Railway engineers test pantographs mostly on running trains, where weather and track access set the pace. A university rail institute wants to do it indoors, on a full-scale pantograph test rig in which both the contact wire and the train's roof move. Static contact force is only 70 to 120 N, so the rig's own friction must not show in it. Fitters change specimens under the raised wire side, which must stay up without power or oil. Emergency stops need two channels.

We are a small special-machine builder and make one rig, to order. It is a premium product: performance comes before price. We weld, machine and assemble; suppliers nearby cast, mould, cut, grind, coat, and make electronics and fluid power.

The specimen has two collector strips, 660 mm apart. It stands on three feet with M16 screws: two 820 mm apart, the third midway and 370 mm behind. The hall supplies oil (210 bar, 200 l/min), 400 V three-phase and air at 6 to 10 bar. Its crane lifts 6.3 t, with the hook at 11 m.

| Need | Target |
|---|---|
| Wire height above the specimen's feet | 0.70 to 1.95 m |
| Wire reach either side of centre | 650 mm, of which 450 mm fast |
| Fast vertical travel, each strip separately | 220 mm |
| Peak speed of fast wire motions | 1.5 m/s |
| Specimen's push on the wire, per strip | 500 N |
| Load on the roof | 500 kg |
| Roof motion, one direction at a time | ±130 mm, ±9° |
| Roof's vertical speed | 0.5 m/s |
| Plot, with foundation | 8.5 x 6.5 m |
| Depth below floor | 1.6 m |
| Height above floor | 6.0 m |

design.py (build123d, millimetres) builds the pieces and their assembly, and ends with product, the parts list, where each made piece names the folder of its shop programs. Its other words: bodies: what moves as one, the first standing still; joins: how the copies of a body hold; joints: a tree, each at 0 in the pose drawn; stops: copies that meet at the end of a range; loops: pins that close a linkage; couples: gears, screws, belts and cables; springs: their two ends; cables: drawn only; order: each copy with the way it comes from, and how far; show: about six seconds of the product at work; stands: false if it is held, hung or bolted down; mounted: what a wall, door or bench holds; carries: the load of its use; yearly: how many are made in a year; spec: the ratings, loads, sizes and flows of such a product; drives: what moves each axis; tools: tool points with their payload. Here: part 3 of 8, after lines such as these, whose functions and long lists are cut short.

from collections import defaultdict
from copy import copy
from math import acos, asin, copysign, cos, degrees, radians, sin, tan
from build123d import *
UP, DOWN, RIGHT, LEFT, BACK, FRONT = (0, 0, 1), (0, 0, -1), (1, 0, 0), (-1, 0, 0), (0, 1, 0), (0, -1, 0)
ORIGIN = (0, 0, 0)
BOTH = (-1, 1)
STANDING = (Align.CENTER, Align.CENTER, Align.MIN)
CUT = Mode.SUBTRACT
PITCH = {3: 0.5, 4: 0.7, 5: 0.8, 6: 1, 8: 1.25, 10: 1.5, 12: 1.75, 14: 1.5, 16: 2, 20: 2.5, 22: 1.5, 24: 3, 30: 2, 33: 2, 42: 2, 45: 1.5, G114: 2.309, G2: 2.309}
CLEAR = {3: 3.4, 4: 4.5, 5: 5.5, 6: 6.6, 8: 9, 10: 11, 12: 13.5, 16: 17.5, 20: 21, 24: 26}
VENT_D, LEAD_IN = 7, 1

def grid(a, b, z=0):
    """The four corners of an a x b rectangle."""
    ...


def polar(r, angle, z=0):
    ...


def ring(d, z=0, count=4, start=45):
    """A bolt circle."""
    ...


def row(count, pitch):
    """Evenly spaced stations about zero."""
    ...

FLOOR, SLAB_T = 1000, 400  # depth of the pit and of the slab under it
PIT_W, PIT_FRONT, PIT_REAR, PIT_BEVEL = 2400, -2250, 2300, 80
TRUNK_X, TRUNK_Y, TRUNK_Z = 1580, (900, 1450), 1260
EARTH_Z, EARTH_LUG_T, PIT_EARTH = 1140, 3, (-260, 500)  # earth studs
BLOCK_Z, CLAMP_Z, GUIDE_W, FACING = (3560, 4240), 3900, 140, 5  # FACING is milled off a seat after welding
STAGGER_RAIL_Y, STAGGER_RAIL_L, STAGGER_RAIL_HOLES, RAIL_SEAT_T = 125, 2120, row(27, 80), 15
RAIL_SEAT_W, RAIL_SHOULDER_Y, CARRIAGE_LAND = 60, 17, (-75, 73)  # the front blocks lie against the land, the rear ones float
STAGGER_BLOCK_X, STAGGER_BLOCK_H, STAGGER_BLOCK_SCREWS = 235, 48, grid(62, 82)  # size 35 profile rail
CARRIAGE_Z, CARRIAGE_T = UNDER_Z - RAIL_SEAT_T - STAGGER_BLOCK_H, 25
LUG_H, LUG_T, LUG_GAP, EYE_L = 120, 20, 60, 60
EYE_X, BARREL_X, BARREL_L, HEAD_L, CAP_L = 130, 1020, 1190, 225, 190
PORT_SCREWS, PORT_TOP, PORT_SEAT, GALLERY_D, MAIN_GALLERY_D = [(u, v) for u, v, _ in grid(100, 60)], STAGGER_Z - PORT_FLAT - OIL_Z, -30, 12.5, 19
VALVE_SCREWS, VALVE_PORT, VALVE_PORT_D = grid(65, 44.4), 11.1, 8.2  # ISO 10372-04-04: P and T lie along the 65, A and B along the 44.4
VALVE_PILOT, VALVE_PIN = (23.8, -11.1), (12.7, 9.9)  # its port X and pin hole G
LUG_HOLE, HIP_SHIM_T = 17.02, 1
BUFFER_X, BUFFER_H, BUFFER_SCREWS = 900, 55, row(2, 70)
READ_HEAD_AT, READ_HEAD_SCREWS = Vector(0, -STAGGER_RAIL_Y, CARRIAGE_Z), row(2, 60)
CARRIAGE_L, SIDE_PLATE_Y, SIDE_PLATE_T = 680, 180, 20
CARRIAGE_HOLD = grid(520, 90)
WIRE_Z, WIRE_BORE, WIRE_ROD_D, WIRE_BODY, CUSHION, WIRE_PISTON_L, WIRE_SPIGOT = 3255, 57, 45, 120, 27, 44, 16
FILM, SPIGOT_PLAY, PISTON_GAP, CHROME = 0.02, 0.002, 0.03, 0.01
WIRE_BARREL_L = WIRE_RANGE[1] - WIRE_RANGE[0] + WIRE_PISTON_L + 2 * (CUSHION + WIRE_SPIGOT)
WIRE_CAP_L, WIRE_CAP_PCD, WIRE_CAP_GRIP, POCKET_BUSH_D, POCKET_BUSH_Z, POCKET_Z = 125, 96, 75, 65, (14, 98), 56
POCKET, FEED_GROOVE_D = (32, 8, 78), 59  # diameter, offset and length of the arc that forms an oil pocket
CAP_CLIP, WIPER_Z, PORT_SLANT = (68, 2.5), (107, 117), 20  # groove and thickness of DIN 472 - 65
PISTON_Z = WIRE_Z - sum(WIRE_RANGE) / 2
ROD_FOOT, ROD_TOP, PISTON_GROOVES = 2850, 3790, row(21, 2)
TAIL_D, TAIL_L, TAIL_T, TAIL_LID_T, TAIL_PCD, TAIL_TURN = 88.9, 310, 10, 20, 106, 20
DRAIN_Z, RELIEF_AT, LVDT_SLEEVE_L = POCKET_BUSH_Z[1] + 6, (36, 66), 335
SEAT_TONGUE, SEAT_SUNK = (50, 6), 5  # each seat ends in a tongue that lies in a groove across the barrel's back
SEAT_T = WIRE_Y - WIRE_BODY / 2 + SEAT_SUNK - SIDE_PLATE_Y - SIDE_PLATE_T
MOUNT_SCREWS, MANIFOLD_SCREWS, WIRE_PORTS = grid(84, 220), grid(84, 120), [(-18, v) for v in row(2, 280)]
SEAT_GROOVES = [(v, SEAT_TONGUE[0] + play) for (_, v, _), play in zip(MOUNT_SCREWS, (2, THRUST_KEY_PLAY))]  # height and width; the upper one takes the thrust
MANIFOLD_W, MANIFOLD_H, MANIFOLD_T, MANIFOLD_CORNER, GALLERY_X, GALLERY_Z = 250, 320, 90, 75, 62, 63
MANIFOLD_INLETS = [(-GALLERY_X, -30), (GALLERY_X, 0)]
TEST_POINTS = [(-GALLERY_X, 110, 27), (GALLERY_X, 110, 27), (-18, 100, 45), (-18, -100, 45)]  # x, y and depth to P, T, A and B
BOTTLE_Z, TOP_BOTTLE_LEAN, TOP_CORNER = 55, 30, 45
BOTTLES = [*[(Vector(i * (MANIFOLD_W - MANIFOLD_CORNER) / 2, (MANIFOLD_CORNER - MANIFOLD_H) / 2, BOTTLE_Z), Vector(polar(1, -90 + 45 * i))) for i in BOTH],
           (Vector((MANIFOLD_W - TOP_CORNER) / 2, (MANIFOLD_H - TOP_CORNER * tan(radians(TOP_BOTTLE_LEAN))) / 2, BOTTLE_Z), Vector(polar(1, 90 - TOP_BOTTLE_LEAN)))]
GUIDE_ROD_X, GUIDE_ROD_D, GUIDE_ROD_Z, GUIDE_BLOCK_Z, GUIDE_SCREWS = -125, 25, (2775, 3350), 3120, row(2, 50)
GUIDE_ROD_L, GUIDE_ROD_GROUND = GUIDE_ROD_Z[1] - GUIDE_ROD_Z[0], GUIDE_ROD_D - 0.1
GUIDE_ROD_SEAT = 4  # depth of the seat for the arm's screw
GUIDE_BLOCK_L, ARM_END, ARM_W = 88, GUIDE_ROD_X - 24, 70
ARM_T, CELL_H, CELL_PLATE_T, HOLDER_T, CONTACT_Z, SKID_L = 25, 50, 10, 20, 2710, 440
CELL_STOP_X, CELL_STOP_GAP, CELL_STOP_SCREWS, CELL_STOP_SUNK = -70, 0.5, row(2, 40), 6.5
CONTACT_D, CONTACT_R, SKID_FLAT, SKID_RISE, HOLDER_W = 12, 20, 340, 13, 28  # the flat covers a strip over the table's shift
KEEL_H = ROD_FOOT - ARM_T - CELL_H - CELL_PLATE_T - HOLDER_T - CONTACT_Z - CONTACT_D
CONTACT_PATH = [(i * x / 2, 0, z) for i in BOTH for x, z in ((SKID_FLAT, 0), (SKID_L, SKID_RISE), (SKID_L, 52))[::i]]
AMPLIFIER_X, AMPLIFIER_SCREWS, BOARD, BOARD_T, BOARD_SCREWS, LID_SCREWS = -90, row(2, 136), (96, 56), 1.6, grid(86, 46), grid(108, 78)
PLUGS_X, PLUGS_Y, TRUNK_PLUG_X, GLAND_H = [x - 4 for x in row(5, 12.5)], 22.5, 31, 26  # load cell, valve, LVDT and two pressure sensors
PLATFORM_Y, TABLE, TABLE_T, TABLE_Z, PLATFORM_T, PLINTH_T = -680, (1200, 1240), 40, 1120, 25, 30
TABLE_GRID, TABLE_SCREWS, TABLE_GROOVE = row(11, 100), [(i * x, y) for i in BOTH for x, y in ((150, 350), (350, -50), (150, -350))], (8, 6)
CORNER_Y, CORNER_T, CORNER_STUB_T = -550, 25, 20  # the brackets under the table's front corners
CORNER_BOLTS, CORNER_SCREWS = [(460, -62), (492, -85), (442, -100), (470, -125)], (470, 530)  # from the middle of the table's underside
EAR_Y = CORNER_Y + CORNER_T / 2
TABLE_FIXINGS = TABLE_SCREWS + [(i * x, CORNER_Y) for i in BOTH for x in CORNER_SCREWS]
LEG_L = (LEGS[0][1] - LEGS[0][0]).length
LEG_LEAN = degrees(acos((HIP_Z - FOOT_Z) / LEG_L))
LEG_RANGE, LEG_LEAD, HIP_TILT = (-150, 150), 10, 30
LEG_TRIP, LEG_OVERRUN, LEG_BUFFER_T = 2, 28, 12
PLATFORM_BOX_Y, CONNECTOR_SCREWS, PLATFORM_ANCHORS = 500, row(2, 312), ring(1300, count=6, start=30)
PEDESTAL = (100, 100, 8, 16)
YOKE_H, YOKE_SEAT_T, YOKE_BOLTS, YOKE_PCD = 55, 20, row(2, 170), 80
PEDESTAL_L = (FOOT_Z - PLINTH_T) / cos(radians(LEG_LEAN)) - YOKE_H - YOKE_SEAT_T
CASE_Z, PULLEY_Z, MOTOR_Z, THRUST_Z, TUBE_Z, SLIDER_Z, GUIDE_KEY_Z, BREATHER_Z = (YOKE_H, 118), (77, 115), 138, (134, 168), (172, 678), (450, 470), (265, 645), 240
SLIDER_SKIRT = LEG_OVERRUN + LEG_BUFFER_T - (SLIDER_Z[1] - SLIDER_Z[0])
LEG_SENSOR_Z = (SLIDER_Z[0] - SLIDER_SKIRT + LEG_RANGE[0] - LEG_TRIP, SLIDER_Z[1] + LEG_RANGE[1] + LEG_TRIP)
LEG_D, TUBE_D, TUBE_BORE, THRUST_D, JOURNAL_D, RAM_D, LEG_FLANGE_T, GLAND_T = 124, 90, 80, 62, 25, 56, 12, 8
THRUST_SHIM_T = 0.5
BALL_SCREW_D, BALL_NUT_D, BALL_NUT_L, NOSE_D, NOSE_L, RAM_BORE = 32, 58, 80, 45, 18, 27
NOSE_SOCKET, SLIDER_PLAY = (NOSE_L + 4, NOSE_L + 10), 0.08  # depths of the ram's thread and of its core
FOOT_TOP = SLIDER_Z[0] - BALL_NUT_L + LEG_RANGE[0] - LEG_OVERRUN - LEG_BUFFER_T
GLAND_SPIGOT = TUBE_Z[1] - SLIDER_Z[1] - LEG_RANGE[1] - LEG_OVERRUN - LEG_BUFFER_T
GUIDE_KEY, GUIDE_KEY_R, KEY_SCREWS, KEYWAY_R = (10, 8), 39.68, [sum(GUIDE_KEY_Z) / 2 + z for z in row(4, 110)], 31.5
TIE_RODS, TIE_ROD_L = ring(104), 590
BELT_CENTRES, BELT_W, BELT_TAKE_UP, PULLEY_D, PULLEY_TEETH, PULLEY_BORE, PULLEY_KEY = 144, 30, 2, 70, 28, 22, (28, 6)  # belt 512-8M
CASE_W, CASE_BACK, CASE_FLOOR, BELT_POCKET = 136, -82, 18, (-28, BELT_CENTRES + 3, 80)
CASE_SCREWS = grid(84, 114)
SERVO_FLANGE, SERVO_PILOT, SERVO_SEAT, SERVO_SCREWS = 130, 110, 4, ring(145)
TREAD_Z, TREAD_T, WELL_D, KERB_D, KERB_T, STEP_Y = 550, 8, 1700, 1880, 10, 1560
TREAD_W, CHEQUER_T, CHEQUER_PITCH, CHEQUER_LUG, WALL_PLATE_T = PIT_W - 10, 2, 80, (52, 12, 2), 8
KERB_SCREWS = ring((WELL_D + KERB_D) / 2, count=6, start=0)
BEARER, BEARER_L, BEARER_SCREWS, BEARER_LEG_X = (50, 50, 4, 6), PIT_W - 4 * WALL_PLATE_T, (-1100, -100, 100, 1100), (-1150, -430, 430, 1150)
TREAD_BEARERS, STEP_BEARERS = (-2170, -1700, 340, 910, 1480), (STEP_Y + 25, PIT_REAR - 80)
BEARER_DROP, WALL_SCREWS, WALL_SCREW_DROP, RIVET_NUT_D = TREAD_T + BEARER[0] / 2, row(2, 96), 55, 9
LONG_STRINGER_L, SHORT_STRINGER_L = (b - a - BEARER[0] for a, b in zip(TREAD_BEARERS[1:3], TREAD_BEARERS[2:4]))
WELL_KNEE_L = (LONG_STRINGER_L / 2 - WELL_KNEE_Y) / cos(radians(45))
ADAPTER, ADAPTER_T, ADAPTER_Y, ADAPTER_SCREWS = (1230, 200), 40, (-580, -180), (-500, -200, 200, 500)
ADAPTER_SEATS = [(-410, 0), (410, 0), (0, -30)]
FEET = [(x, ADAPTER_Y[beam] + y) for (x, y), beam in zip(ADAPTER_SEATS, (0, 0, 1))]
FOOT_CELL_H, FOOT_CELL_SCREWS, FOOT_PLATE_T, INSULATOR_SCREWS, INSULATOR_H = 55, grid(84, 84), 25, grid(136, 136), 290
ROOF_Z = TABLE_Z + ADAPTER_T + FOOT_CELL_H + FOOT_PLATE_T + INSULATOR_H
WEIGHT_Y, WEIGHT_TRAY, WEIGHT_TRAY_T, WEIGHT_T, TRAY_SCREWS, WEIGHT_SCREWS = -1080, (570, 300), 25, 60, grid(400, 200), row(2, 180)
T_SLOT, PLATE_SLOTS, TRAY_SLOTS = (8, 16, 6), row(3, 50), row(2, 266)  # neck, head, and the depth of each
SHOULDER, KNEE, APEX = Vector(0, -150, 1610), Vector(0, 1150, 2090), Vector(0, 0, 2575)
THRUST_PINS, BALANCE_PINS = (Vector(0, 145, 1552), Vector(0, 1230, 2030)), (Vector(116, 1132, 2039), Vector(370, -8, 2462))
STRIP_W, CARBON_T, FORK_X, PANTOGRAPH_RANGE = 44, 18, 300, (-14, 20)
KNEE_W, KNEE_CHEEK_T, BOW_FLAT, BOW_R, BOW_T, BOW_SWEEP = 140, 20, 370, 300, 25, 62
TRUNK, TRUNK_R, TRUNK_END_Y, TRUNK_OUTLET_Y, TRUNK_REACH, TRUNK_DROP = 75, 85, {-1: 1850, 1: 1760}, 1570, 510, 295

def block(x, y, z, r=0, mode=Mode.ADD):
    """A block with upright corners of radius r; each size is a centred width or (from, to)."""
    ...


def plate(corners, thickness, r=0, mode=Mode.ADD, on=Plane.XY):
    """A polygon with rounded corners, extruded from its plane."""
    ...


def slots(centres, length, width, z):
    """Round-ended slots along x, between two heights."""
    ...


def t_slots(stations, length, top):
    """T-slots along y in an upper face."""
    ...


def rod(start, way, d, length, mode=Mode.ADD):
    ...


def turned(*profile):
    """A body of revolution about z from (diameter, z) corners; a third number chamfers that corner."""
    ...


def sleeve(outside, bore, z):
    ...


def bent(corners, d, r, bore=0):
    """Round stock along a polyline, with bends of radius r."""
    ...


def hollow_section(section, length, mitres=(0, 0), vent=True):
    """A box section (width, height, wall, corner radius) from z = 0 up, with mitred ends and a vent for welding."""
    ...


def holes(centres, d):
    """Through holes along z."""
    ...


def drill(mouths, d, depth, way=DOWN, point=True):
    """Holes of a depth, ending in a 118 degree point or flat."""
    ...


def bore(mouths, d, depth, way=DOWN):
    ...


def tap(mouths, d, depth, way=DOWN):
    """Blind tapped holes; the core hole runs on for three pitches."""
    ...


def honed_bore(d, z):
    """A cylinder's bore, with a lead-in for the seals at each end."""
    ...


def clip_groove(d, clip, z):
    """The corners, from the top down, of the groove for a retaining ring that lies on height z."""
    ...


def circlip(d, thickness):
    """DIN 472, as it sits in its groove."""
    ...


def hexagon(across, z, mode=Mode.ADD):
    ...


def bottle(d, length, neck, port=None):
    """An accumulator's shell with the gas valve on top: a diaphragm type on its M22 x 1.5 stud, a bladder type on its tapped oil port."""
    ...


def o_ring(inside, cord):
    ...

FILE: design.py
def make_rod_end_ball():
    with BuildPart() as piece:
        end = LUG_GAP / 2 - HIP_SHIM_T
        rod((-end, 0, 0), RIGHT, 24, 2 * end)
        chamfer(edges().filter_by(GeomType.CIRCLE), 0.5)
        Sphere(25, rotation=(0, 90, 0))
        rod((-end, 0, 0), RIGHT, LUG_HOLE, 2 * end, CUT)
    return piece.part


def make_hip_shim():
    with BuildPart() as piece:
        sleeve(24, 17.1, (0, HIP_SHIM_T))
    return piece.part


def make_hip_bolt():
    """DIN 609: its ground shank carries both lugs."""
    with BuildPart() as piece:
        hexagon(24, (0, 10))
        turned((0, -125), (16, -125, 1), (16, -99), (17, -98), (17, 0), (0, 0))
    return piece.part


def make_clevis_lug():
    with BuildPart() as piece:
        with BuildSketch() as outline:
            Polygon((-55, LUG_H), (-24, -26), (24, -26), (55, LUG_H), align=None)
            fillet(outline.vertices().group_by(Axis.Y)[0], 22)
        extrude(amount=LUG_T)
        Hole(LUG_HOLE / 2)
    return piece.part


# ---------------------------------------------------------------- carriage and wire actuators
def make_carriage_top():
    """The blocks' seats on both sides of the land are milled after welding."""
    with BuildPart() as piece:
        block(CARRIAGE_L, 2 * (SIDE_PLATE_Y + SIDE_PLATE_T), (0, CARRIAGE_T), 6)
        block(CARRIAGE_L, CARRIAGE_LAND, (CARRIAGE_T, CARRIAGE_T + FACING))
        holes(CARRIAGE_HOLD, 9)  # for screwing it to the mill's table
        holes([(x + u, y + v) for x, y, _ in grid(2 * STAGGER_BLOCK_X, 2 * STAGGER_RAIL_Y) for u, v, _ in STAGGER_BLOCK_SCREWS], CLEAR[10])
        holes([(AMPLIFIER_X + u, 0) for u in AMPLIFIER_SCREWS], 6)
        holes([(u, READ_HEAD_AT.Y) for u in READ_HEAD_SCREWS], CLEAR[6])
    return piece.part


def make_striker():
    """Meets a rubber buffer 15 beyond the stroke, between the rails"""
    with BuildPart() as piece:
        block(40, 100, (0, BUFFER_H - FACING))
    return piece.part


def make_carriage_side():
    with BuildPart() as piece:
        right = [(CARRIAGE_L / 2, 0), (CARRIAGE_L / 2, -105), (190, -190), (100, -625)]
        plate(right + [(-x, z) for x, z in reversed(right)], SIDE_PLATE_T, 5)
        holes([(x, -LUG_H) for x in row(2, 2 * EYE_X)], 60)  # for the pivot bolt and its spanner
    return piece.part


def make_carriage_web():
    with BuildPart() as piece:
        block(2 * SIDE_PLATE_Y, (-600, -230), (0, 12))
        holes([(0, -415)], 220)
    return piece.part


def make_actuator_seat():
    with BuildPart() as piece:
        block(WIRE_BODY, 60, (0, SEAT_T - SEAT_TONGUE[1]))
        block(WIRE_BODY, SEAT_TONGUE[0], (0, SEAT_T))
        chamfer(edges().filter_by(Axis.X).group_by(Axis.Z)[-1], LEAD_IN)
        tap([(u, 0, SEAT_T) for u, v, _ in MOUNT_SCREWS if v > 0], 10, 30)
    return piece.part


def make_wire_barrel():
    """Both ends are ground square to the honed bore."""
    with BuildPart() as piece:
        end, face = WIRE_BARREL_L / 2, -WIRE_BODY / 2
        block(WIRE_BODY, WIRE_BODY, WIRE_BARREL_L)
        honed_bore(WIRE_BORE, (-end, end))
        for z, width in SEAT_GROOVES:
            block(WIRE_BODY, (-face - SEAT_SUNK, -face), (z - width / 2, z + width / 2), mode=CUT)
        for i in BOTH:
            tap(ring(WIRE_CAP_PCD, i * end), 10, 18, (0, 0, -i))
        bore([(u, face, v) for u, v, _ in MOUNT_SCREWS], CLEAR[10], WIRE_BODY, BACK)
        bore([(u, face, v) for u, v, _ in MOUNT_SCREWS], 18, 11, BACK)
        tap([(u, face, v) for u, v, _ in MANIFOLD_SCREWS], 10, 23, BACK)
        for i, (u, v) in zip(BOTH, WIRE_PORTS):  # slanted, so that the piston covers them only in its cushions
            way = Vector(BACK).rotate(Axis.X, i * PORT_SLANT)
            drill([Vector(u, face, v) - way * 3], 11.5, 54, way)
        for i in BOTH:  # the guide goes on either side
            tap([(i * face, u, GUIDE_BLOCK_Z - WIRE_Z) for u in GUIDE_SCREWS], 6, 14, (i, 0, 0))
    return piece.part


def make_bearing_cap():
    """Spigot, flange face and the bush's seat are ground in one holding."""
    with BuildPart() as piece:
        spigot = WIRE_BORE - 2 * SPIGOT_PLAY
        turned((WIRE_ROD_D + 1, -WIRE_SPIGOT, 0.5), (spigot, -WIRE_SPIGOT, 0.5), (spigot, -14), (54, -14), (54, -11.2), (spigot, -11.2), (spigot, 0), (WIRE_BODY, 0, 1),
               (WIRE_BODY, WIRE_CAP_L, 2), (POCKET_BUSH_D, WIRE_CAP_L, 0.5), *clip_groove(POCKET_BUSH_D, CAP_CLIP, WIPER_Z[1]), *clip_groove(POCKET_BUSH_D, CAP_CLIP, POCKET_BUSH_Z[1]),
               (POCKET_BUSH_D, POCKET_BUSH_Z[0]), (WIRE_ROD_D + 1, POCKET_BUSH_Z[0]))
        holes(ring(WIRE_CAP_PCD), CLEAR[10])
        bore(ring(WIRE_CAP_PCD, WIRE_CAP_L), 17, WIRE_CAP_L - WIRE_CAP_GRIP)
        tap(ring(TAIL_PCD, WIRE_CAP_L, start=TAIL_TURN), 6, 13)
        ports = [(WIRE_BODY / 2, 0, z) for z in (POCKET_Z, DRAIN_Z)]  # oil for the pockets, and its drain from under the rod seal
        bore(ports, 23, 2, LEFT)
        tap(ports, 14, 15, LEFT)
        drill(ports, 4.5, 32, LEFT)
    return piece.part


def make_pocket_bush():
    """A hydrostatic bearing: the outer groove feeds four pockets with 0.3 l/min each, through a jet.
    Its bore is ground last, pressed into the cap and running on the cap's spigot."""
    with BuildPart() as piece:
        outside, inside, end = POCKET_BUSH_D + 0.08, WIRE_ROD_D + 2 * FILM, POCKET_BUSH_Z[1] - POCKET_Z
        turned((inside, -end, 0.5), (outside, -end, 1), (outside, -6), (FEED_GROOVE_D, -6), (FEED_GROOVE_D, 6), (outside, 6), (outside, end, 1), (inside, end, 0.5))
        cutter, offset, width = POCKET
        for angle in range(0, 360, 90):
            rod(polar(offset, angle, -width / 2), UP, cutter, width, CUT)
            bore([polar(FEED_GROOVE_D / 2, angle)], 4, 8, polar(-1, angle))
    return piece.part


def make_pocket_jet():
    with BuildPart() as piece:
        sleeve(4, 0.25, (-4.5, 0))
        hexagon(2, (-2, 0), CUT)
    return piece.part


def make_cap_circlip():
    with BuildPart() as piece:
        circlip(*CAP_CLIP)
    return piece.part


def make_rod_wiper():
    with BuildPart() as piece:
        sleeve(POCKET_BUSH_D, WIRE_ROD_D, (0, 10))
    return piece.part


def make_cap_o_ring():
    with BuildPart() as piece:
        o_ring(54, 2)
    return piece.part


def make_wire_rod():
    """Rod and seal-free piston, ground in one between centres."""
    with BuildPart() as piece:
        d, shank, end, foot, top = WIRE_BORE - 2 * PISTON_GAP, WIRE_ROD_D - 2 * CHROME, WIRE_PISTON_L / 2, ROD_FOOT - PISTON_Z, ROD_TOP - PISTON_Z
        lands = [corner for z in PISTON_GROOVES for corner in ((d, z - 0.5), (d - 1, z - 0.5), (d - 1, z + 0.5), (d, z + 0.5))]
        turned((0, foot), (shank, foot, 1), (shank, -end), (d, -end), *lands, (d, end), (shank, end), (shank, top, 1), (0, top))
        tap([(0, 0, foot)], 16, 30, UP)
        drill([(0, 0, top)], 25, LVDT_SLEEVE_L + 5)
    return piece.part


def make_tail_flange():
    with BuildPart() as piece:
        sleeve(WIRE_BODY, 56, (0, TAIL_T))
        holes(ring(TAIL_PCD, start=TAIL_TURN), CLEAR[6])
    return piece.part


def make_tail_tube():
    with BuildPart() as piece:
        sleeve(TAIL_D, TAIL_D - 8, (0, TAIL_L))
        bore([(0, TAIL_D / 2, 20)], VENT_D, 6, FRONT)  # the rod's tail breathes here
    return piece.part


def make_tail_lid():
    """Faced and tapped after welding, true to the flange, so that the LVDT's probe runs clear in its sleeve."""
    with BuildPart() as piece:
        sleeve(TAIL_D - 3, 16, (0, TAIL_LID_T))
    return piece.part


def make_lvdt():
    with BuildPart() as piece:
        turned((0, -365), (10, -365), (10, -18), (16, -18), (16, 0), (34, 0), (34, 45, 3), (0, 45))
    return piece.part


def make_lvdt_sleeve():
    with BuildPart() as piece:
        sleeve(24.9, 12, (-LVDT_SLEEVE_L, 0))
    return piece.part

def make_manifold():
    """The left gallery is P and the right one T; A and B lead from the valve to the barrel's two ends, and a relief valve lies between P and T."""
    with BuildPart() as piece:
        side, end, middle = MANIFOLD_W / 2, MANIFOLD_H / 2, MANIFOLD_T / 2
        plate([(-side, end), (-side, MANIFOLD_CORNER - end), (MANIFOLD_CORNER - side, -end), (side - MANIFOLD_CORNER, -end), (side, MANIFOLD_CORNER - end),
               (side, end - TOP_CORNER * tan(radians(TOP_BOTTLE_LEAN))), (side - TOP_CORNER, end)], MANIFOLD_T, 3)
        holes(MANIFOLD_SCREWS, CLEAR[10])
        for i, (x, y), inlet in zip(BOTH, WIRE_PORTS, MANIFOLD_INLETS):
            drill([(i * GALLERY_X, end, GALLERY_Z)], 22 - PITCH[22], 255, FRONT)
            bore([(i * GALLERY_X, end, GALLERY_Z)], 22, 17, FRONT)
            tap([(*inlet, MANIFOLD_T)], 22, 17)
            drill([(*inlet, MANIFOLD_T)], 15, 32 if i < 0 else 62)
            drill([(-side, i * VALVE_PORT, middle)], VALVE_PORT_D, side + x, RIGHT)
            drill([(x, i * end, middle)], GALLERY_D, end - 10, (0, -i, 0))
            bore([(x, i * end, middle)], 14, 13, (0, -i, 0))
            drill([(x, y, 0)], 11.5, middle, UP)
            bore([(x, y, 0)], 20, 1.5, UP)
        drill([(-side, 0, middle + VALVE_PORT)], VALVE_PORT_D, side - GALLERY_X, RIGHT)
        drill([(-side, 0, middle - VALVE_PORT)], VALVE_PORT_D, 105, RIGHT)
        drill([(-side, VALVE_PILOT[1], middle + VALVE_PILOT[0])], 4.5, side - GALLERY_X - 4, RIGHT)
        drill([(-side, VALVE_PIN[1], middle + VALVE_PIN[0])], 3.5, 4, RIGHT)
        drill([(side, *RELIEF_AT)], 15, side + GALLERY_X - 5, LEFT)
        drill([(side, *RELIEF_AT)], 22 - PITCH[22], 70, LEFT)
        bore([(side, *RELIEF_AT)], 22, 17, LEFT)
        drill([(side, 0, 30)], GALLERY_D, 155, LEFT)
        bore([(side, 0, 30)], 14, 13, LEFT)
        for x, y, depth in TEST_POINTS:
            drill([(x, y, MANIFOLD_T)], 6, depth)
            tap([(x, y, MANIFOLD_T)], 14, 13)
        tap([(-side, v, middle + u) for u, v, _ in VALVE_SCREWS], 8, 16, RIGHT)
        for (mouth, way), depth in zip(BOTTLES, (38, 38, 80)):
            tap([mouth], 22, 17, -way)
            drill([mouth], GALLERY_D, depth, -way)
    return piece.part


def make_relief_valve():
    """A cartridge: its nose takes P from the cross drilling and spills into the T gallery."""
    with BuildPart() as piece:
        turned((0, -88), (14.9, -88, 1), (14.9, -14), (22, -14), (22, 55, 1), (10, 55), (10, 70), (0, 70))
        hexagon(27, (0, 14))
    return piece.part


def make_wire_accumulator():
    with BuildPart() as piece:
        bottle(145, 190, 25)
    return piece.part


def make_valve_cap():
    with BuildPart() as piece:
        turned((16, 0), (32, 0), (32, 28, 2), (0, 28), (0, 21), (16, 21))
    return piece.part


def make_bearing_filter():
    with BuildPart() as piece:
        turned((0, -14), (22, -14), (22, 0), (55, 0), (55, 118, 4), (20, 118), (20, 126), (0, 126))
    return piece.part


def make_test_point():
    with BuildPart() as piece:
        turned((0, -10), (14, -10), (14, 14), (19, 14), (19, 36, 2), (0, 36))
        hexagon(19, (0, 8))
    return piece.part


def make_pressure_sensor():
    with BuildPart() as piece:
        turned((0, -10), (14, -10), (14, 0), (22, 0), (22, 40), (12, 40), (12, 52), (0, 52))
    return piece.part


def make_guide_block():
    """Keeps the rod, and with it the contact bar, from turning."""
    with BuildPart() as piece:
        reach = -GUIDE_ROD_X - WIRE_BODY / 2
        block((reach - GUIDE_BLOCK_L, reach), 70, (0, 30), 4)
        Hole(GUIDE_ROD_D / 2)
        bore([(reach, u, 15) for u in GUIDE_SCREWS], CLEAR[6], GUIDE_BLOCK_L, LEFT)
    return piece.part


def make_guide_rod():
    """The arm's screw stands in its seat. It ends level with the cell plate, clear of the strip while the bar runs down a bow's shoulder."""
    with BuildPart() as piece:
        rod(ORIGIN, UP, GUIDE_ROD_GROUND, GUIDE_ROD_L)
        drill([(-GUIDE_ROD_GROUND / 2, 0, ROD_FOOT - ARM_T / 2 - GUIDE_ROD_Z[0])], 8, GUIDE_ROD_SEAT, RIGHT)
    return piece.part


def make_guide_arm():
    with BuildPart() as piece:
        rear = [(48, ARM_W / 2), (-95, ARM_W / 2), (ARM_END, 20)]
        plate(rear + [(x, -y) for x, y in reversed(rear)], ARM_T, 8)
        Hole(CLEAR[16] / 2)
        holes([(GUIDE_ROD_X, 0)], GUIDE_ROD_D)
        holes([(CELL_STOP_X + u, 0) for u in CELL_STOP_SCREWS], CLEAR[6])
        bore([(CELL_STOP_X + u, 0, ARM_T) for u in CELL_STOP_SCREWS], 11, CELL_STOP_SUNK)
        bore([(ARM_END, 0, ARM_T / 2)], 8, GUIDE_ROD_X - ARM_END, RIGHT)
    return piece.part


def make_load_cell():
    with BuildPart() as piece:
        turned((12, -CELL_H), (34, -CELL_H), (34, -42), (26, -42), (26, -34), (56, -34, 2), (56, -23), (52, -23), (52, -21), (56, -21), (56, -10, 2), (30, -10), (30, 0),
               (16, 0), (16, 48), (0, 48), (0, 20 - CELL_H), (12, 20 - CELL_H))
        hexagon(36, (-8, 0))
    return piece.part


def make_cell_plate():
    with BuildPart() as piece:
        block((CELL_STOP_X - 35, 28), 60, (0, CELL_PLATE_T), 8)
        Hole(CLEAR[12] / 2)
    return piece.part


def make_cell_stop():
    """The cell plate meets it when a horn knocks the contact bar sideways, before the load cell is bent."""
    with BuildPart() as piece:
        block(70, 60, (CELL_STOP_GAP - CELL_H, 0), 4)
        tap([(u, 0, 0) for u in CELL_STOP_SCREWS], 6, 13)
    return piece.part


def make_bar_holder():
    """Its keel backs the contact bar along the whole flat."""
    with BuildPart() as piece:
        end, middle = SKID_L / 2 + 20, HOLDER_W / 2
        right = [(SKID_FLAT / 2 - 8, -KEEL_H), (SKID_L / 2 - 16, 0), (end, 0), (end, HOLDER_T)]
        with BuildSketch() as outline:
            Polygon(*right, *[(-x, y) for x, y in reversed(right)], align=None)
            fillet([corner for corner in outline.vertices() if abs(corner.Y) < 1 and abs(corner.X) < end - 1], 12)
        extrude(amount=HOLDER_W)
        bore([(0, HOLDER_T, middle)], CLEAR[12], HOLDER_T, FRONT)
        bore([(0, -KEEL_H, middle)], 20, KEEL_H, BACK)
        bore([(u, HOLDER_T, middle) for u in row(2, SKID_L)], CONTACT_D + 2.5, HOLDER_T, FRONT)  # ISO 273 coarse
        for i in BOTH:
            bore([(i * end, HOLDER_T / 2, middle)], 6, 18, (-i, 0, 0))
    return piece.part


def make_contact_bar():
    """A length of 107 mm2 contact wire, with a ramp at each end of its flat and both ends turned up."""
    with BuildPart() as piece:
        bent(CONTACT_PATH, CONTACT_D, CONTACT_R)
    return piece.part


def make_amplifier_box():
    with BuildPart() as piece:
        block(152, 40, (0, 3), 4)
        block(120, 90, (0, 36), 6)
        block(114, 66, (3, 36), 3, CUT)
        block(96, 84, (3, 36), 3, CUT)
        for at in BOARD_SCREWS:
            rod(at, UP, 7, 9)
        bore([(u, v, 9) for u, v, _ in BOARD_SCREWS], 3, 7)
        bore([(u, v, 36) for u, v, _ in LID_SCREWS], 4, 12)
        holes([(u, 0) for u in AMPLIFIER_SCREWS], CLEAR[6])
        for x in PLUGS_X:  # cable glands
            for j in BOTH:
                rod((x, j * 45, GLAND_H), (0, j, 0), 11, 14)
        rod((60, 0, GLAND_H), RIGHT, 18, 2)
        bore([(x, -59, GLAND_H) for x in PLUGS_X], 6.5, 118, BACK)
        bore([(62, 0, GLAND_H)], 12.5, 6, LEFT)
    return piece.part


def make_amplifier_lid():
    with BuildPart() as piece:
        block(120, 90, (0, 3), 6)
        holes(LID_SCREWS, CLEAR[4])
    return piece.part


def make_amplifier_board():
    """Two bridge amplifiers for the load cells"""
    with BuildPart() as piece:
        block(*BOARD, (0, BOARD_T))
        holes(BOARD_SCREWS, 3.2)
    return piece.part


# ---------------------------------------------------------------- platform
def make_platform_base():
    with BuildPart() as piece:
        plate([polar(1120, angle + i * 16) for angle in (30, 150, 270) for i in BOTH], PLINTH_T, 40)
        Hole(400)
        holes(PLATFORM_ANCHORS, CLEAR[24])
        holes([(u, PLATFORM_BOX_Y) for u in CONNECTOR_SCREWS] + [PIT_EARTH], 8)
    return piece.part


def make_pedestal():
    with BuildPart() as piece:
        hollow_section(PEDESTAL, PEDESTAL_L, (-LEG_LEAN, 0))
    return piece.part


def make_yoke_seat():
    with BuildPart() as piece:
        block(204, 120, (0, YOKE_SEAT_T), 15)
        holes([(u, 0) for u in YOKE_BOLTS], 12)
    return piece.part


def yoke_ears():
    for x in (-38, 25):
        block((x, x + 13), 36, (12 - YOKE_H, 0))
        rod((x, 0, 0), RIGHT, 36, 13)
    rod((-38, 0, 0), RIGHT, 18.05, 76, CUT)


def make_foot_yoke():
    with BuildPart() as piece:
        block(200, 50, (-YOKE_H, 12 - YOKE_H), 10)
        yoke_ears()
        holes([(u, 0) for u in YOKE_BOLTS], CLEAR[12])
    return piece.part


def make_joint_cross():
    with BuildPart() as piece:
        Box(26, 26, 26)
        for way in (RIGHT, BACK):
            rod(Vector(way) * -24.95, way, 23, 49.9)
            rod(Vector(way) * -38, way, 18, 76)
    return piece.part


def make_leg_yoke():
    with BuildPart() as piece:
        rod((0, 0, -YOKE_H), UP, 100, 12)
        yoke_ears()
        holes(ring(YOKE_PCD), 8)
    return piece.part


def make_belt_case():
    """Covers the belt and carries the leg on its universal joint."""
    with BuildPart() as piece:
        height, (near, far, width) = CASE_Z[1] - CASE_Z[0], BELT_POCKET
        side = [(CASE_BACK, CASE_W / 2), (far + 3, CASE_W / 2), (far + 49, 30)]
        plate(side + [(x, -y) for x, y in reversed(side)], height, 12)
        slots([((near + far) / 2, 0)], far - near + width, width, (CASE_FLOOR, height))
        holes(CASE_SCREWS + ring(YOKE_PCD), CLEAR[8])
        bore(ring(YOKE_PCD, CASE_FLOOR), 15, 9)
        bore([(BELT_CENTRES + u, v, height) for u, v, _ in SERVO_SCREWS if u < 0], 18, 10)
    return piece.part


def make_motor_plate():
    """Seats the thrust bearing; the motor slides in its slots to tension the belt."""
    with BuildPart() as piece:
        t = MOTOR_Z - CASE_Z[1]
        block((CASE_BACK, BELT_CENTRES + 70), CASE_W, (0, t), 12)
        Hole(THRUST_D / 2 - 5)
        bore([(0, 0, t)], THRUST_D + 0.04, MOTOR_Z - THRUST_Z[0])
        holes([(BELT_CENTRES, 0)], 34)
        slots([(BELT_CENTRES, 0)], SERVO_PILOT + 0.1 + 2 * BELT_TAKE_UP, SERVO_PILOT + 0.1, (t - SERVO_SEAT, t))
        slots([(BELT_CENTRES + u, v) for u, v, _ in SERVO_SCREWS], CLEAR[8] + 2 * BELT_TAKE_UP, CLEAR[8], (0, t))
        holes(TIE_RODS, 10)
        holes(CASE_SCREWS, 8)
    return piece.part


def make_leg_motor():
    with BuildPart() as piece:
        block(SERVO_FLANGE, SERVO_FLANGE, (0, 14), 10)
        block(SERVO_FLANGE - 6, SERVO_FLANGE - 6, (14, 110), 30)
        block(SERVO_FLANGE + 10, SERVO_FLANGE + 10, (110, 400), 20)  # the fan's cowl
        bore([(0, 0, 400)], 120, 4)
        rod((SERVO_FLANGE / 2 - 5, 0, 85), RIGHT, 28, 35)  # keyed M23 socket
        rod(ORIGIN, DOWN, SERVO_PILOT, 3.5)
        bore([(0, 0, -3.5)], PULLEY_BORE + 0.1, 203.6, UP)
        bore(SERVO_SCREWS, 8, 14, UP)
    return piece.part


def make_leg_motor_shaft():
    with BuildPart() as piece:
        (length, width), middle = PULLEY_KEY, sum(PULLEY_Z) / 2 - MOTOR_Z
        turned((0, -60), (PULLEY_BORE, -60, 1), (PULLEY_BORE, 200), (0, 200))
        block((0, PULLEY_BORE / 2 + 2.5), width, (middle - length / 2, middle + length / 2))
    return piece.part


def make_belt_pulley():
    with BuildPart() as piece:
        low, high = PULLEY_Z
        turned((PULLEY_BORE + 0.02, low, 0.5), (PULLEY_D + 5, low), (PULLEY_D + 5, low + 3), (PULLEY_D, low + 3), (PULLEY_D, high - 3), (PULLEY_D + 5, high - 3),
               (PULLEY_D + 5, high), (PULLEY_BORE + 0.02, high, 0.5))
        bore(ring(PULLEY_D - 2, high - 3, PULLEY_TEETH, 6), 5, high - low - 6)
        block((0, PULLEY_BORE / 2 + 2.8), PULLEY_KEY[1] + 0.04, PULLEY_Z, mode=CUT)
    return piece.part


def make_leg_belt():
    """Without its teeth"""
    with BuildPart() as piece:
        with BuildSketch(Plane((BELT_CENTRES / 2, 0, sum(PULLEY_Z) / 2))):
            SlotCenterToCenter(BELT_CENTRES, PULLEY_D + 5)
            SlotCenterToCenter(BELT_CENTRES, PULLEY_D + 0.04, mode=CUT)
        extrude(amount=BELT_W / 2, both=True)
    return piece.part


def make_pulley_key():
    with BuildPart() as piece:
        with BuildSketch():
            SlotOverall(*PULLEY_KEY)
        extrude(amount=PULLEY_KEY[1])
    return piece.part


def make_thrust_bearing_outer():
    with BuildPart() as piece:
        sleeve(THRUST_D, 44.1, THRUST_Z)
    return piece.part


def make_thrust_bearing_inner():
    with BuildPart() as piece:
        sleeve(44, JOURNAL_D, THRUST_Z)
    return piece.part


def make_bearing_shim():
    """Picked so that the foot nips the outer rings by up to 0.05 as it seats on the motor plate."""
    with BuildPart() as piece:
        sleeve(THRUST_D - 0.2, 50.1, (0, THRUST_SHIM_T))
    return piece.part


def make_lock_nut():
    with BuildPart() as piece:
        sleeve(40, JOURNAL_D, (0, 12))
    return piece.part


def make_ball_screw():
    with BuildPart() as piece:
        (low, high), tail, top = THRUST_Z, PULLEY_Z[0] + 1, SLIDER_Z[0] + LEG_RANGE[1] + LEG_OVERRUN + LEG_BUFFER_T / 2
        turned((0, tail), (PULLEY_BORE, tail, 1), (PULLEY_BORE, low - 14), (JOURNAL_D, low - 14), (JOURNAL_D, high), (34, high), (34, high + 8), (BALL_SCREW_D, high + 8), (BALL_SCREW_D, top, 1), (0, top))
        with BuildSketch(Plane((PULLEY_BORE / 2 - 3.5, 0, sum(PULLEY_Z) / 2), UP, RIGHT)):
            SlotOverall(*PULLEY_KEY)
        extrude(amount=4, mode=CUT)
    return piece.part


def make_ball_nut():
    with BuildPart() as piece:
        (low, high), inside = SLIDER_Z, BALL_SCREW_D + 0.1  # twelve turns of its nose hold the ram, at 12 N/mm2 under the peak force
        turned((inside, low - BALL_NUT_L), (BALL_NUT_D, low - BALL_NUT_L, 1), (BALL_NUT_D, low), (NOSE_D, low), (NOSE_D, high + NOSE_L, 1), (inside, high + NOSE_L))
        bore([(-29, 0, BREATHER_Z - LEG_RANGE[0])], 8, 5, RIGHT)  # sunk grease nipple, behind the breather when the leg is drawn in
    return piece.part


def make_ram_slider():
    """Clamped between ball nut and ram and locked by a set screw, it runs in the honed tube and on its key, and keeps them from turning.
    With its skirt over the nut it covers a tripped limit sensor up to the end of the buffer."""
    with BuildPart() as piece:
        d, height, width = TUBE_BORE - SLIDER_PLAY, SLIDER_Z[1] - SLIDER_Z[0], GUIDE_KEY[0] + SLIDER_PLAY
        turned((NOSE_D + 0.1, 0, 0.5), (BALL_NUT_D + 2, 0), (BALL_NUT_D + 2, -SLIDER_SKIRT, 0.5), (d, -SLIDER_SKIRT, 1), (d, height, 1), (NOSE_D + 0.1, height, 0.5))
        slots([(KEYWAY_R + 10, 0)], 20 + width, width, (-SLIDER_SKIRT, height))
        bore([(0, -d / 2, height / 2)], 6, d / 2, BACK)
    return piece.part


def make_set_screw():
    with BuildPart() as piece:
        rod(ORIGIN, DOWN, 6, 12)
        hexagon(3, (-4, 0), CUT)
    return piece.part


def make_leg_ram():
    """Cut from hard-chromed hollow rod, f7, and faced, with a 20 degree lead-in for the wiper."""
    with BuildPart() as piece:
        length = LEG_L - EYE_L - SLIDER_Z[1]
        turned((RAM_BORE, 0), (RAM_D, 0, 0.5), (RAM_D, length - 5), (RAM_D - 3.6, length), (RAM_BORE, length))
        bore([ORIGIN], NOSE_D, NOSE_SOCKET[0], UP)
        bore([ORIGIN], NOSE_D - PITCH[NOSE_D], NOSE_SOCKET[1], UP)
        drill([ORIGIN], BALL_SCREW_D + 2, 360, UP)
        tap([(0, 0, length)], 30, 34)
    return piece.part


def make_leg_tube():
    """Honed, faced, and drawn onto the spigots of foot and gland by the tie rods."""
    with BuildPart() as piece:
        rod((0, 0, TUBE_Z[0]), UP, TUBE_D, TUBE_Z[1] - TUBE_Z[0])
        honed_bore(TUBE_BORE, TUBE_Z)
        bore([(TUBE_D / 2, 0, z) for z in KEY_SCREWS], CLEAR[5], 8, LEFT)
        bore([(0, TUBE_D / 2, z) for z in LEG_SENSOR_Z], 8, 8, FRONT)
        bore([(-TUBE_D / 2, 0, BREATHER_Z)], 14, 8, RIGHT)
    return piece.part


def make_guide_key():
    with BuildPart() as piece:
        block((-GUIDE_KEY[1], 0), GUIDE_KEY[0], GUIDE_KEY_Z)
        bore([(0, 0, z) for z in KEY_SCREWS], 5, GUIDE_KEY[1], LEFT)
    return piece.part


def make_leg_sensor():
    with BuildPart() as piece:
        rod((0, 0, -4.5), UP, 8, 35)
        hexagon(13, (0, 4))
    return piece.part


def make_leg_breather():
    with BuildPart() as piece:
        turned((0, -5), (14, -5), (14, 6), (10, 16), (0, 16))
        hexagon(17, (0, 6))
    return piece.part


def make_leg_foot():
    """Holds the thrust bearing and centres the tube on it."""
    with BuildPart() as piece:
        spigot, seat = TUBE_BORE - 0.03, THRUST_Z[1] + THRUST_SHIM_T
        turned((THRUST_D, MOTOR_Z, 0.5), (LEG_D, MOTOR_Z, 1), (LEG_D, TUBE_Z[0], 1), (spigot, TUBE_Z[0]), (spigot, FOOT_TOP, 1), (36, FOOT_TOP), (36, seat + 3),
               (THRUST_D - 10, seat + 3), (THRUST_D - 10, seat), (THRUST_D, seat))
        holes(TIE_RODS, CLEAR[10])
    return piece.part


def make_leg_collar():
    with BuildPart() as piece:
        sleeve(LEG_D + 4, 77, (0, LEG_FLANGE_T))
        holes(TIE_RODS, CLEAR[10])
    return piece.part


def make_leg_gland():
    with BuildPart() as piece:
        spigot = TUBE_BORE - 0.03
        turned((RAM_D + 0.08, -GLAND_SPIGOT, 1), (spigot, -GLAND_SPIGOT, 1), (spigot, 0), (TUBE_D, 0), (TUBE_D, GLAND_T), (76, GLAND_T), (76, 22, 1), (RAM_D + 10, 22, 0.5), (RAM_D + 10, 15), (RAM_D + 0.08, 15))
    return piece.part


def make_ram_wiper():
    with BuildPart() as piece:
        sleeve(RAM_D + 10, RAM_D, (15, 22))
    return piece.part


def make_buffer_ring():
    with BuildPart() as piece:
        sleeve(76, 58, (0, LEG_BUFFER_T))
    return piece.part


def make_nut_buffer():
    with BuildPart() as piece:
        sleeve(66, 37, (0, LEG_BUFFER_T))
    return piece.part


def make_tie_rod():
    with BuildPart() as piece:
        rod(ORIGIN, DOWN, 10, TIE_ROD_L)
    return piece.part


def make_platform_frame():
    with BuildPart() as piece:
        right = [polar(595, 68), polar(595, -8), (550, EAR_Y), (390, EAR_Y), (330, -470)]
        plate(right + [(-x, y) for x, y, *_ in reversed(right)], PLATFORM_T, 20)
        Hole(220)
        holes(TABLE_SCREWS, 12)
    return piece.part


def make_corner_stub():
    with BuildPart() as piece:
        plate([(430, -PLATFORM_T), (405, -150), (480, -150), (530, -70), (530, -PLATFORM_T)], CORNER_STUB_T)
        holes(CORNER_BOLTS, 10)
    return piece.part


def make_corner_bracket():
    """Carries an overhanging corner of the table; it is drawn up to the table before its bolts are tightened."""
    with BuildPart() as piece:
        plate([(440, 0), (440, -35), (395, -160), (470, -160), (535, -40), (570, -15), (570, 0)], CORNER_T)
        holes(CORNER_BOLTS, CLEAR[10])
        tap([(x, 0, CORNER_T / 2) for x in CORNER_SCREWS], 12, 26, FRONT)
    return piece.part


def make_table():
    with BuildPart() as piece:
        block(*TABLE, (0, TABLE_T))
        width, depth = TABLE_GROOVE
        for y in (-TABLE[1] / 2, TABLE[1] / 2 - depth):
            block(TABLE[0], (y, y + depth), ((TABLE_T - width) / 2, (TABLE_T + width) / 2), mode=CUT)
        tap([(x, y, TABLE_T) for x in TABLE_GRID for y in TABLE_GRID], 12, 24)
        holes(TABLE_FIXINGS, CLEAR[12])
        bore([(x, y, TABLE_T) for x, y in TABLE_FIXINGS], 20, 13)
    return piece.part


def make_connector_box():
    with BuildPart() as piece:
        block(340, 60, (0, 4), 5)
        block(280, 120, (0, 110), 6)
        holes([(u, 0) for u in CONNECTOR_SCREWS], CLEAR[8])
    return piece.part


def make_adapter_beam():
    with BuildPart() as piece:
        block(*ADAPTER, (0, ADAPTER_T))
        holes([(x, 0) for x in ADAPTER_SCREWS], CLEAR[12])
        bore([(x, 0, ADAPTER_T) for x in ADAPTER_SCREWS], 20, 13)
        tap([(x + u, y + v, ADAPTER_T) for x, y in ADAPTER_SEATS for u, v, _ in FOOT_CELL_SCREWS], 8, 20)
    return piece.part


def make_foot_cell():
    with BuildPart() as piece:
        block(110, 110, (0, 35), 4)
        rod(ORIGIN, UP, 42, FOOT_CELL_H)
        holes(FOOT_CELL_SCREWS, CLEAR[8])
        bore([(0, 0, FOOT_CELL_H)], 16, 30)
    return piece.part


def make_insulator_plate():
    with BuildPart() as piece:
        block(172, 172, (0, FOOT_PLATE_T), 3)
        Hole(CLEAR[16] / 2)
        bore([(0, 0, FOOT_PLATE_T)], 26, 16.5)
        holes(INSULATOR_SCREWS, 12)
        t_slots(PLATE_SLOTS, 172, FOOT_PLATE_T)
    return piece.part


def make_weight_tray():
    with BuildPart() as piece:
        block(*WEIGHT_TRAY, (0, WEIGHT_TRAY_T))
        holes(TRAY_SCREWS, CLEAR[12])
        holes([(u, 0) for u in WEIGHT_SCREWS], 12)
        t_slots(TRAY_SLOTS, WEIGHT_TRAY[1], WEIGHT_TRAY_T)
    return piece.part


def make_trim_weight():
    """Balances the specimen's overhang."""
    with BuildPart() as piece:
        block(350, 260, (0, WEIGHT_T), 10)
        holes([(u, 0) for u in WEIGHT_SCREWS], CLEAR[12])
    return piece.part


# ---------------------------------------------------------------- pit floor
def make_bearer():
    with BuildPart() as piece:
        hollow_section(BEARER, BEARER_L, vent=False)
        bore([(BEARER[0] / 2, 0, BEARER_L / 2 + x) for x in BEARER_SCREWS], RIVET_NUT_D, BEARER[2], LEFT)
    return piece.part


def make_long_stringer():
    with BuildPart() as piece:
        hollow_section(BEARER, LONG_STRINGER_L)
    return piece.part


def make_short_stringer():
    with BuildPart() as piece:
        hollow_section(BEARER, SHORT_STRINGER_L)
    return piece.part


def make_well_knee():
    with BuildPart() as piece:
        hollow_section(BEARER, WELL_KNEE_L, (45, -45))
    return piece.part


def make_rivet_nut():
    with BuildPart() as piece:
        sleeve(RIVET_NUT_D, 6, (-14, 0))  # without the bulb that setting throws up behind the wall
    return piece.part


def make_floor_leg():
    with BuildPart() as piece:
        hollow_section(BEARER, TREAD_Z - TREAD_T - BEARER[0], vent=False)
    return piece.part


def make_step_leg():
    with BuildPart() as piece:
        hollow_section(BEARER, FLOOR - TREAD_T - BEARER[0], vent=False)
    return piece.part


def wall_plate():
    block(130, (-WALL_SCREW_DROP - 20, BEARER[0] / 2), (0, WALL_PLATE_T), 3)
    holes([(y, -WALL_SCREW_DROP) for y in WALL_SCREWS], CLEAR[10])


def make_wall_plate():
    with BuildPart() as piece:
        wall_plate()
    return piece.part


def make_wall_shim():
    """A pack of 0 to 16 that takes up the pit's width, drawn as one"""
    with BuildPart() as piece:
        wall_plate()
    return piece.part


def make_floor_plate():
    with BuildPart() as piece:
        block((1, TREAD_W / 2), (PIT_FRONT + 5, STEP_Y - 5), (0, TREAD_T))
        holes([(0, PLATFORM_Y)], WELL_D)
        holes([(x, y) for x in BEARER_SCREWS[2:] for y in TREAD_BEARERS], CLEAR[6])
        holes([(x, PLATFORM_Y + y) for x, y, _ in KERB_SCREWS if x > 0], RIVET_NUT_D)
    return piece.part


def make_step_plate():
    with BuildPart() as piece:
        block(TREAD_W, (0, PIT_REAR - STEP_Y - 5), (0, TREAD_T), 3)
        holes([(x, y - STEP_Y) for x in BEARER_SCREWS for y in STEP_BEARERS], CLEAR[6])
        holes([(i * (TRUNK_X - TRUNK_REACH), TRUNK_END_Y[i] - STEP_Y) for i in BOTH], 70)  # under the trunkings' ends
    return piece.part


def chequer(y, bearers, openings, d):
    """Chequer sheet between two y, held by the bearers' screws and trimmed round openings of diameter d; its lugs are drawn coarser"""
    length, width, height = CHEQUER_LUG
    screws = [(x, v) for x in BEARER_SCREWS for v in bearers]
    block(TREAD_W, y, (0, CHEQUER_T))
    holes(screws, CLEAR[6])
    holes(openings, d)
    lugs = [Pos(u, sum(y) / 2 + v, CHEQUER_T / 2) * Rot(0, 0, 45 + 90 * ((i + j) % 2))
            for i, u in enumerate(row(TREAD_W // CHEQUER_PITCH, CHEQUER_PITCH)) for j, v in enumerate(row((y[1] - y[0]) // CHEQUER_PITCH, CHEQUER_PITCH))]
    gaps = [(at, 14) for at in screws] + [(at, d) for at in openings]
    with Locations(*[lug for lug in lugs if all((lug.position - at).length > (gap + length) / 2 + 3 for at, gap in gaps)]):
        Box(length, width, CHEQUER_T / 2 + height, align=STANDING)


def make_floor_tread():
    with BuildPart() as piece:
        chequer((PIT_FRONT + 5, STEP_Y - 5), TREAD_BEARERS, [(0, PLATFORM_Y)], KERB_D + 4)
    return piece.part


def make_step_tread():
    with BuildPart() as piece:
        chequer((STEP_Y, PIT_REAR - 5), STEP_BEARERS, [(i * (TRUNK_X - TRUNK_REACH), TRUNK_END_Y[i]) for i in BOTH], 120)
    return piece.part


def make_kerb_ring():
    with BuildPart() as piece:
        sleeve(KERB_D, WELL_D, (0, KERB_T))
        holes(KERB_SCREWS, CLEAR[6])
    return piece.part


def make_kerb_post():
    with BuildPart() as piece:
        hollow_section(BEARER, 130, vent=False)
    return piece.part


# ---------------------------------------------------------------- specimen
def strut(a, b, d):
    rod(a, Vector(b) - a, d, (Vector(b) - a).length)


def pivot(centre, d, width, mode=Mode.ADD):
    rod(centre - (width / 2, 0, 0), RIGHT, d, width, mode)


def make_insulator():
    with BuildPart() as piece:
        block(170, 170, (0, 20), 12)
        sheds = [corner for z in range(80, 270, 36) for corner in ((90, z), (162, z - 6), (162, z - 2), (90, z + 16))]
        turned((0, 20), (110, 20), (110, 55), (90, 60), *sheds, (90, INSULATOR_H), (0, INSULATOR_H))
        bore([(0, 0, INSULATOR_H)], 16, 35)
        holes(INSULATOR_SCREWS, CLEAR[12])
    return piece.part


def make_pantograph_base():
    with BuildPart() as piece:
        front, rear = ADAPTER_Y
        block(500, (front - 70, front + 30), (ROOF_Z - 25, ROOF_Z + 25), 10)
        plate([(-450, front - 30), (-450, front + 30), (-150, front + 90), (-45, rear + 40), (45, rear + 40), (150, front + 90), (450, front + 30), (450, front - 30)], 12, on=Plane.XY.offset(ROOF_Z))
        rod((0, front - 45, ROOF_Z + 75), BACK, 184, 315)  # air cylinder
        rod((0, front - 60, ROOF_Z + 75), BACK, 204, 16)  # its cover
        for x, z, _ in ring(180, count=12, start=15)[:6]:
            rod((x, front - 60, ROOF_Z + 75 + z), FRONT, 13, 6)
        block((240, 300), (front - 70, front - 10), (ROOF_Z - 110, ROOF_Z + 50))
        block((100, 220), (front - 60, front + 20), (ROOF_Z - 90, ROOF_Z))  # valve plate
        for i in BOTH:
            block((i * 205 - 45, i * 205 + 45), (front - 62, front + 20), (ROOF_Z - 72, ROOF_Z), 8)
            plate([(i * 250, ROOF_Z + 11), (i * 385, ROOF_Z + 11), (i * 250, ROOF_Z + 42)], 8, on=Plane.XZ.offset(22 - front))
            block((i * 130 - 12, i * 130 + 12), (front, THRUST_PINS[0].Y + 30), (ROOF_Z - 30, ROOF_Z + 50))
            block((i * 130 - 12, i * 130 + 12), (front - 50, front - 20), (ROOF_Z, ROOF_Z + 190))  # the head's rests, with their pads
            rod((i * 130, front - 35, ROOF_Z + 190), UP, 30, 24)
            rod((i * 70, front + 60, ROOF_Z + 130), UP, 12, 70)
            pivot(SHOULDER + (i * 175, 0, 0), 90, 120)
            pivot(SHOULDER + (i * 222, 0, 0), 104, 14)
        pivot(SHOULDER, 40.1, 480, CUT)
        pivot(THRUST_PINS[0], 20, 250)
        for i in BOTH:
            pivot(THRUST_PINS[0] + (i * 70.1, 0, 0), 30, 110)
        bore([(*at, ROOF_Z) for at in FEET], CLEAR[16], 12, UP)
    return piece.part


def make_base_terminal():
    """Takes the current from the frame to the roof cable."""
    with BuildPart() as piece:
        bent([(0, 0, 45), (80, 0, 45), (80, 0, 0)], 28, 24)
    return piece.part


def make_base_stud():
    with BuildPart() as piece:
        rod(ORIGIN, UP, 24, 2)
        hexagon(17, (0, 9))
    return piece.part


def make_base_air_pipe():
    with BuildPart() as piece:
        bent([ORIGIN, (0, -30, 0), (110, -30, 0), (110, -30, -150), (110, 0, -150)], 12, 14)
        rod(ORIGIN, FRONT, 22, 10)
    return piece.part


def make_pantograph_box():
    with BuildPart() as piece:
        block((285, 405), (ADAPTER_Y[0] - 160, ADAPTER_Y[0] - 90), (ROOF_Z - 85, ROOF_Z + 5), 5)
        block((285, 300), (ADAPTER_Y[0] - 100, ADAPTER_Y[0] - 70), (ROOF_Z - 85, ROOF_Z + 5))
    return piece.part

def make_lower_arm():
    with BuildPart() as piece:
        way, lug = (KNEE - SHOULDER).normalized(), BALANCE_PINS[0].X - 24
        pivot(SHOULDER, 76, 229.8)
        pivot(SHOULDER, 40, 490)
        strut(SHOULDER, KNEE, 72)
        rod(SHOULDER + way * 50, way, 86, 170)  # socket, and the clamp at its mouth
        pivot(SHOULDER + way * 200, 30, 140)
        for i in BOTH:
            rod(SHOULDER + way * 200 + (i * 72, 0, -20), UP, 22, 60)
        pivot(KNEE, 86, KNEE_W)
        pivot(KNEE, 30, 2 * lug + 44)
        pivot(KNEE - (lug + 7, 0, 0), 50, 14)
        block((lug, lug + 12.9), (BALANCE_PINS[0].Y - 16, KNEE.Y + 20), (BALANCE_PINS[0].Z - 16, KNEE.Z + 20))
        pivot(BALANCE_PINS[0], 16, 30)
        pivot(BALANCE_PINS[0] + (14.1, 0, 0), 26, 6)
    return piece.part


def make_upper_arm():
    with BuildPart() as piece:
        along, length = Plane(KNEE, RIGHT, APEX - KNEE), (APEX - KNEE).length
        fork, root, wide = KNEE + (APEX - KNEE) * 0.52, KNEE + (APEX - KNEE) * 0.24, KNEE_W + 2 * KNEE_CHEEK_T
        plate([(-52, -20), (-36, -36), (36, -36), (52, -20), (52, 20), (36, 36), (-36, 36), (-52, 20)], 0.28 * length, on=along.offset(0.24 * length))  # neck
        plate([(-70, -14), (-42, -44), (42, -44), (70, -14), (70, 14), (42, 44), (-42, 44), (-70, 14)], 110, on=along.offset(0.52 * length - 55))
        plate(grid(wide, 76)[:2] + grid(wide, 76)[:1:-1], 50, 8, on=along.offset(0.24 * length - 10))
        plate([(-wide / 2, 22), (wide / 2, 22), (wide / 2, 36), (-wide / 2, 36)], 0.24 * length - 100, on=along.offset(100))
        for i in BOTH:
            cheek = i * (KNEE_W + KNEE_CHEEK_T + 0.2) / 2
            plate([(at.Y + dy, at.Z + dz) for at, dy, dz in ((root, 0, 36), (KNEE, 35, 40), (THRUST_PINS[1], 35, 0), (THRUST_PINS[1], -5, -35), (KNEE, -20, -28), (root, 0, -36))],
                  KNEE_CHEEK_T, on=Plane.YZ.offset(cheek - KNEE_CHEEK_T / 2))
            bent([THRUST_PINS[1] + (cheek, y, z) for y, z in ((-55, 25), (-75, -45), (-15, -75), (0, -25))], 10, 22)  # current braid
            bent([fork + (i * 30, 0, 0), Vector(i * FORK_X, 190, 2475), APEX + (i * FORK_X, 0, 0)], 46, 90)
            pivot(APEX + (i * FORK_X, 0, 0), 76, 56)
        pivot(THRUST_PINS[1], 20, wide + 20)
        pivot(KNEE, 30.1, 200, CUT)
        pivot(APEX, 44.1, 800, CUT)
    return piece.part


def link(pins, d, eye, via=()):
    bent([pins[0], *via, pins[1]], d, 60) if via else strut(*pins, d)
    for pin in pins:
        pivot(pin, eye + 18, d + 4)
        pivot(pin, eye + 0.1, d + 4, CUT)


def make_thrust_rod():
    with BuildPart() as piece:
        link(THRUST_PINS, 26, 20)
    return piece.part


def make_balance_rod():
    with BuildPart() as piece:
        link(BALANCE_PINS, 18, 16, [BALANCE_PINS[0] + (0, -130, 45), BALANCE_PINS[1] + (0, 130, -50)])
    return piece.part
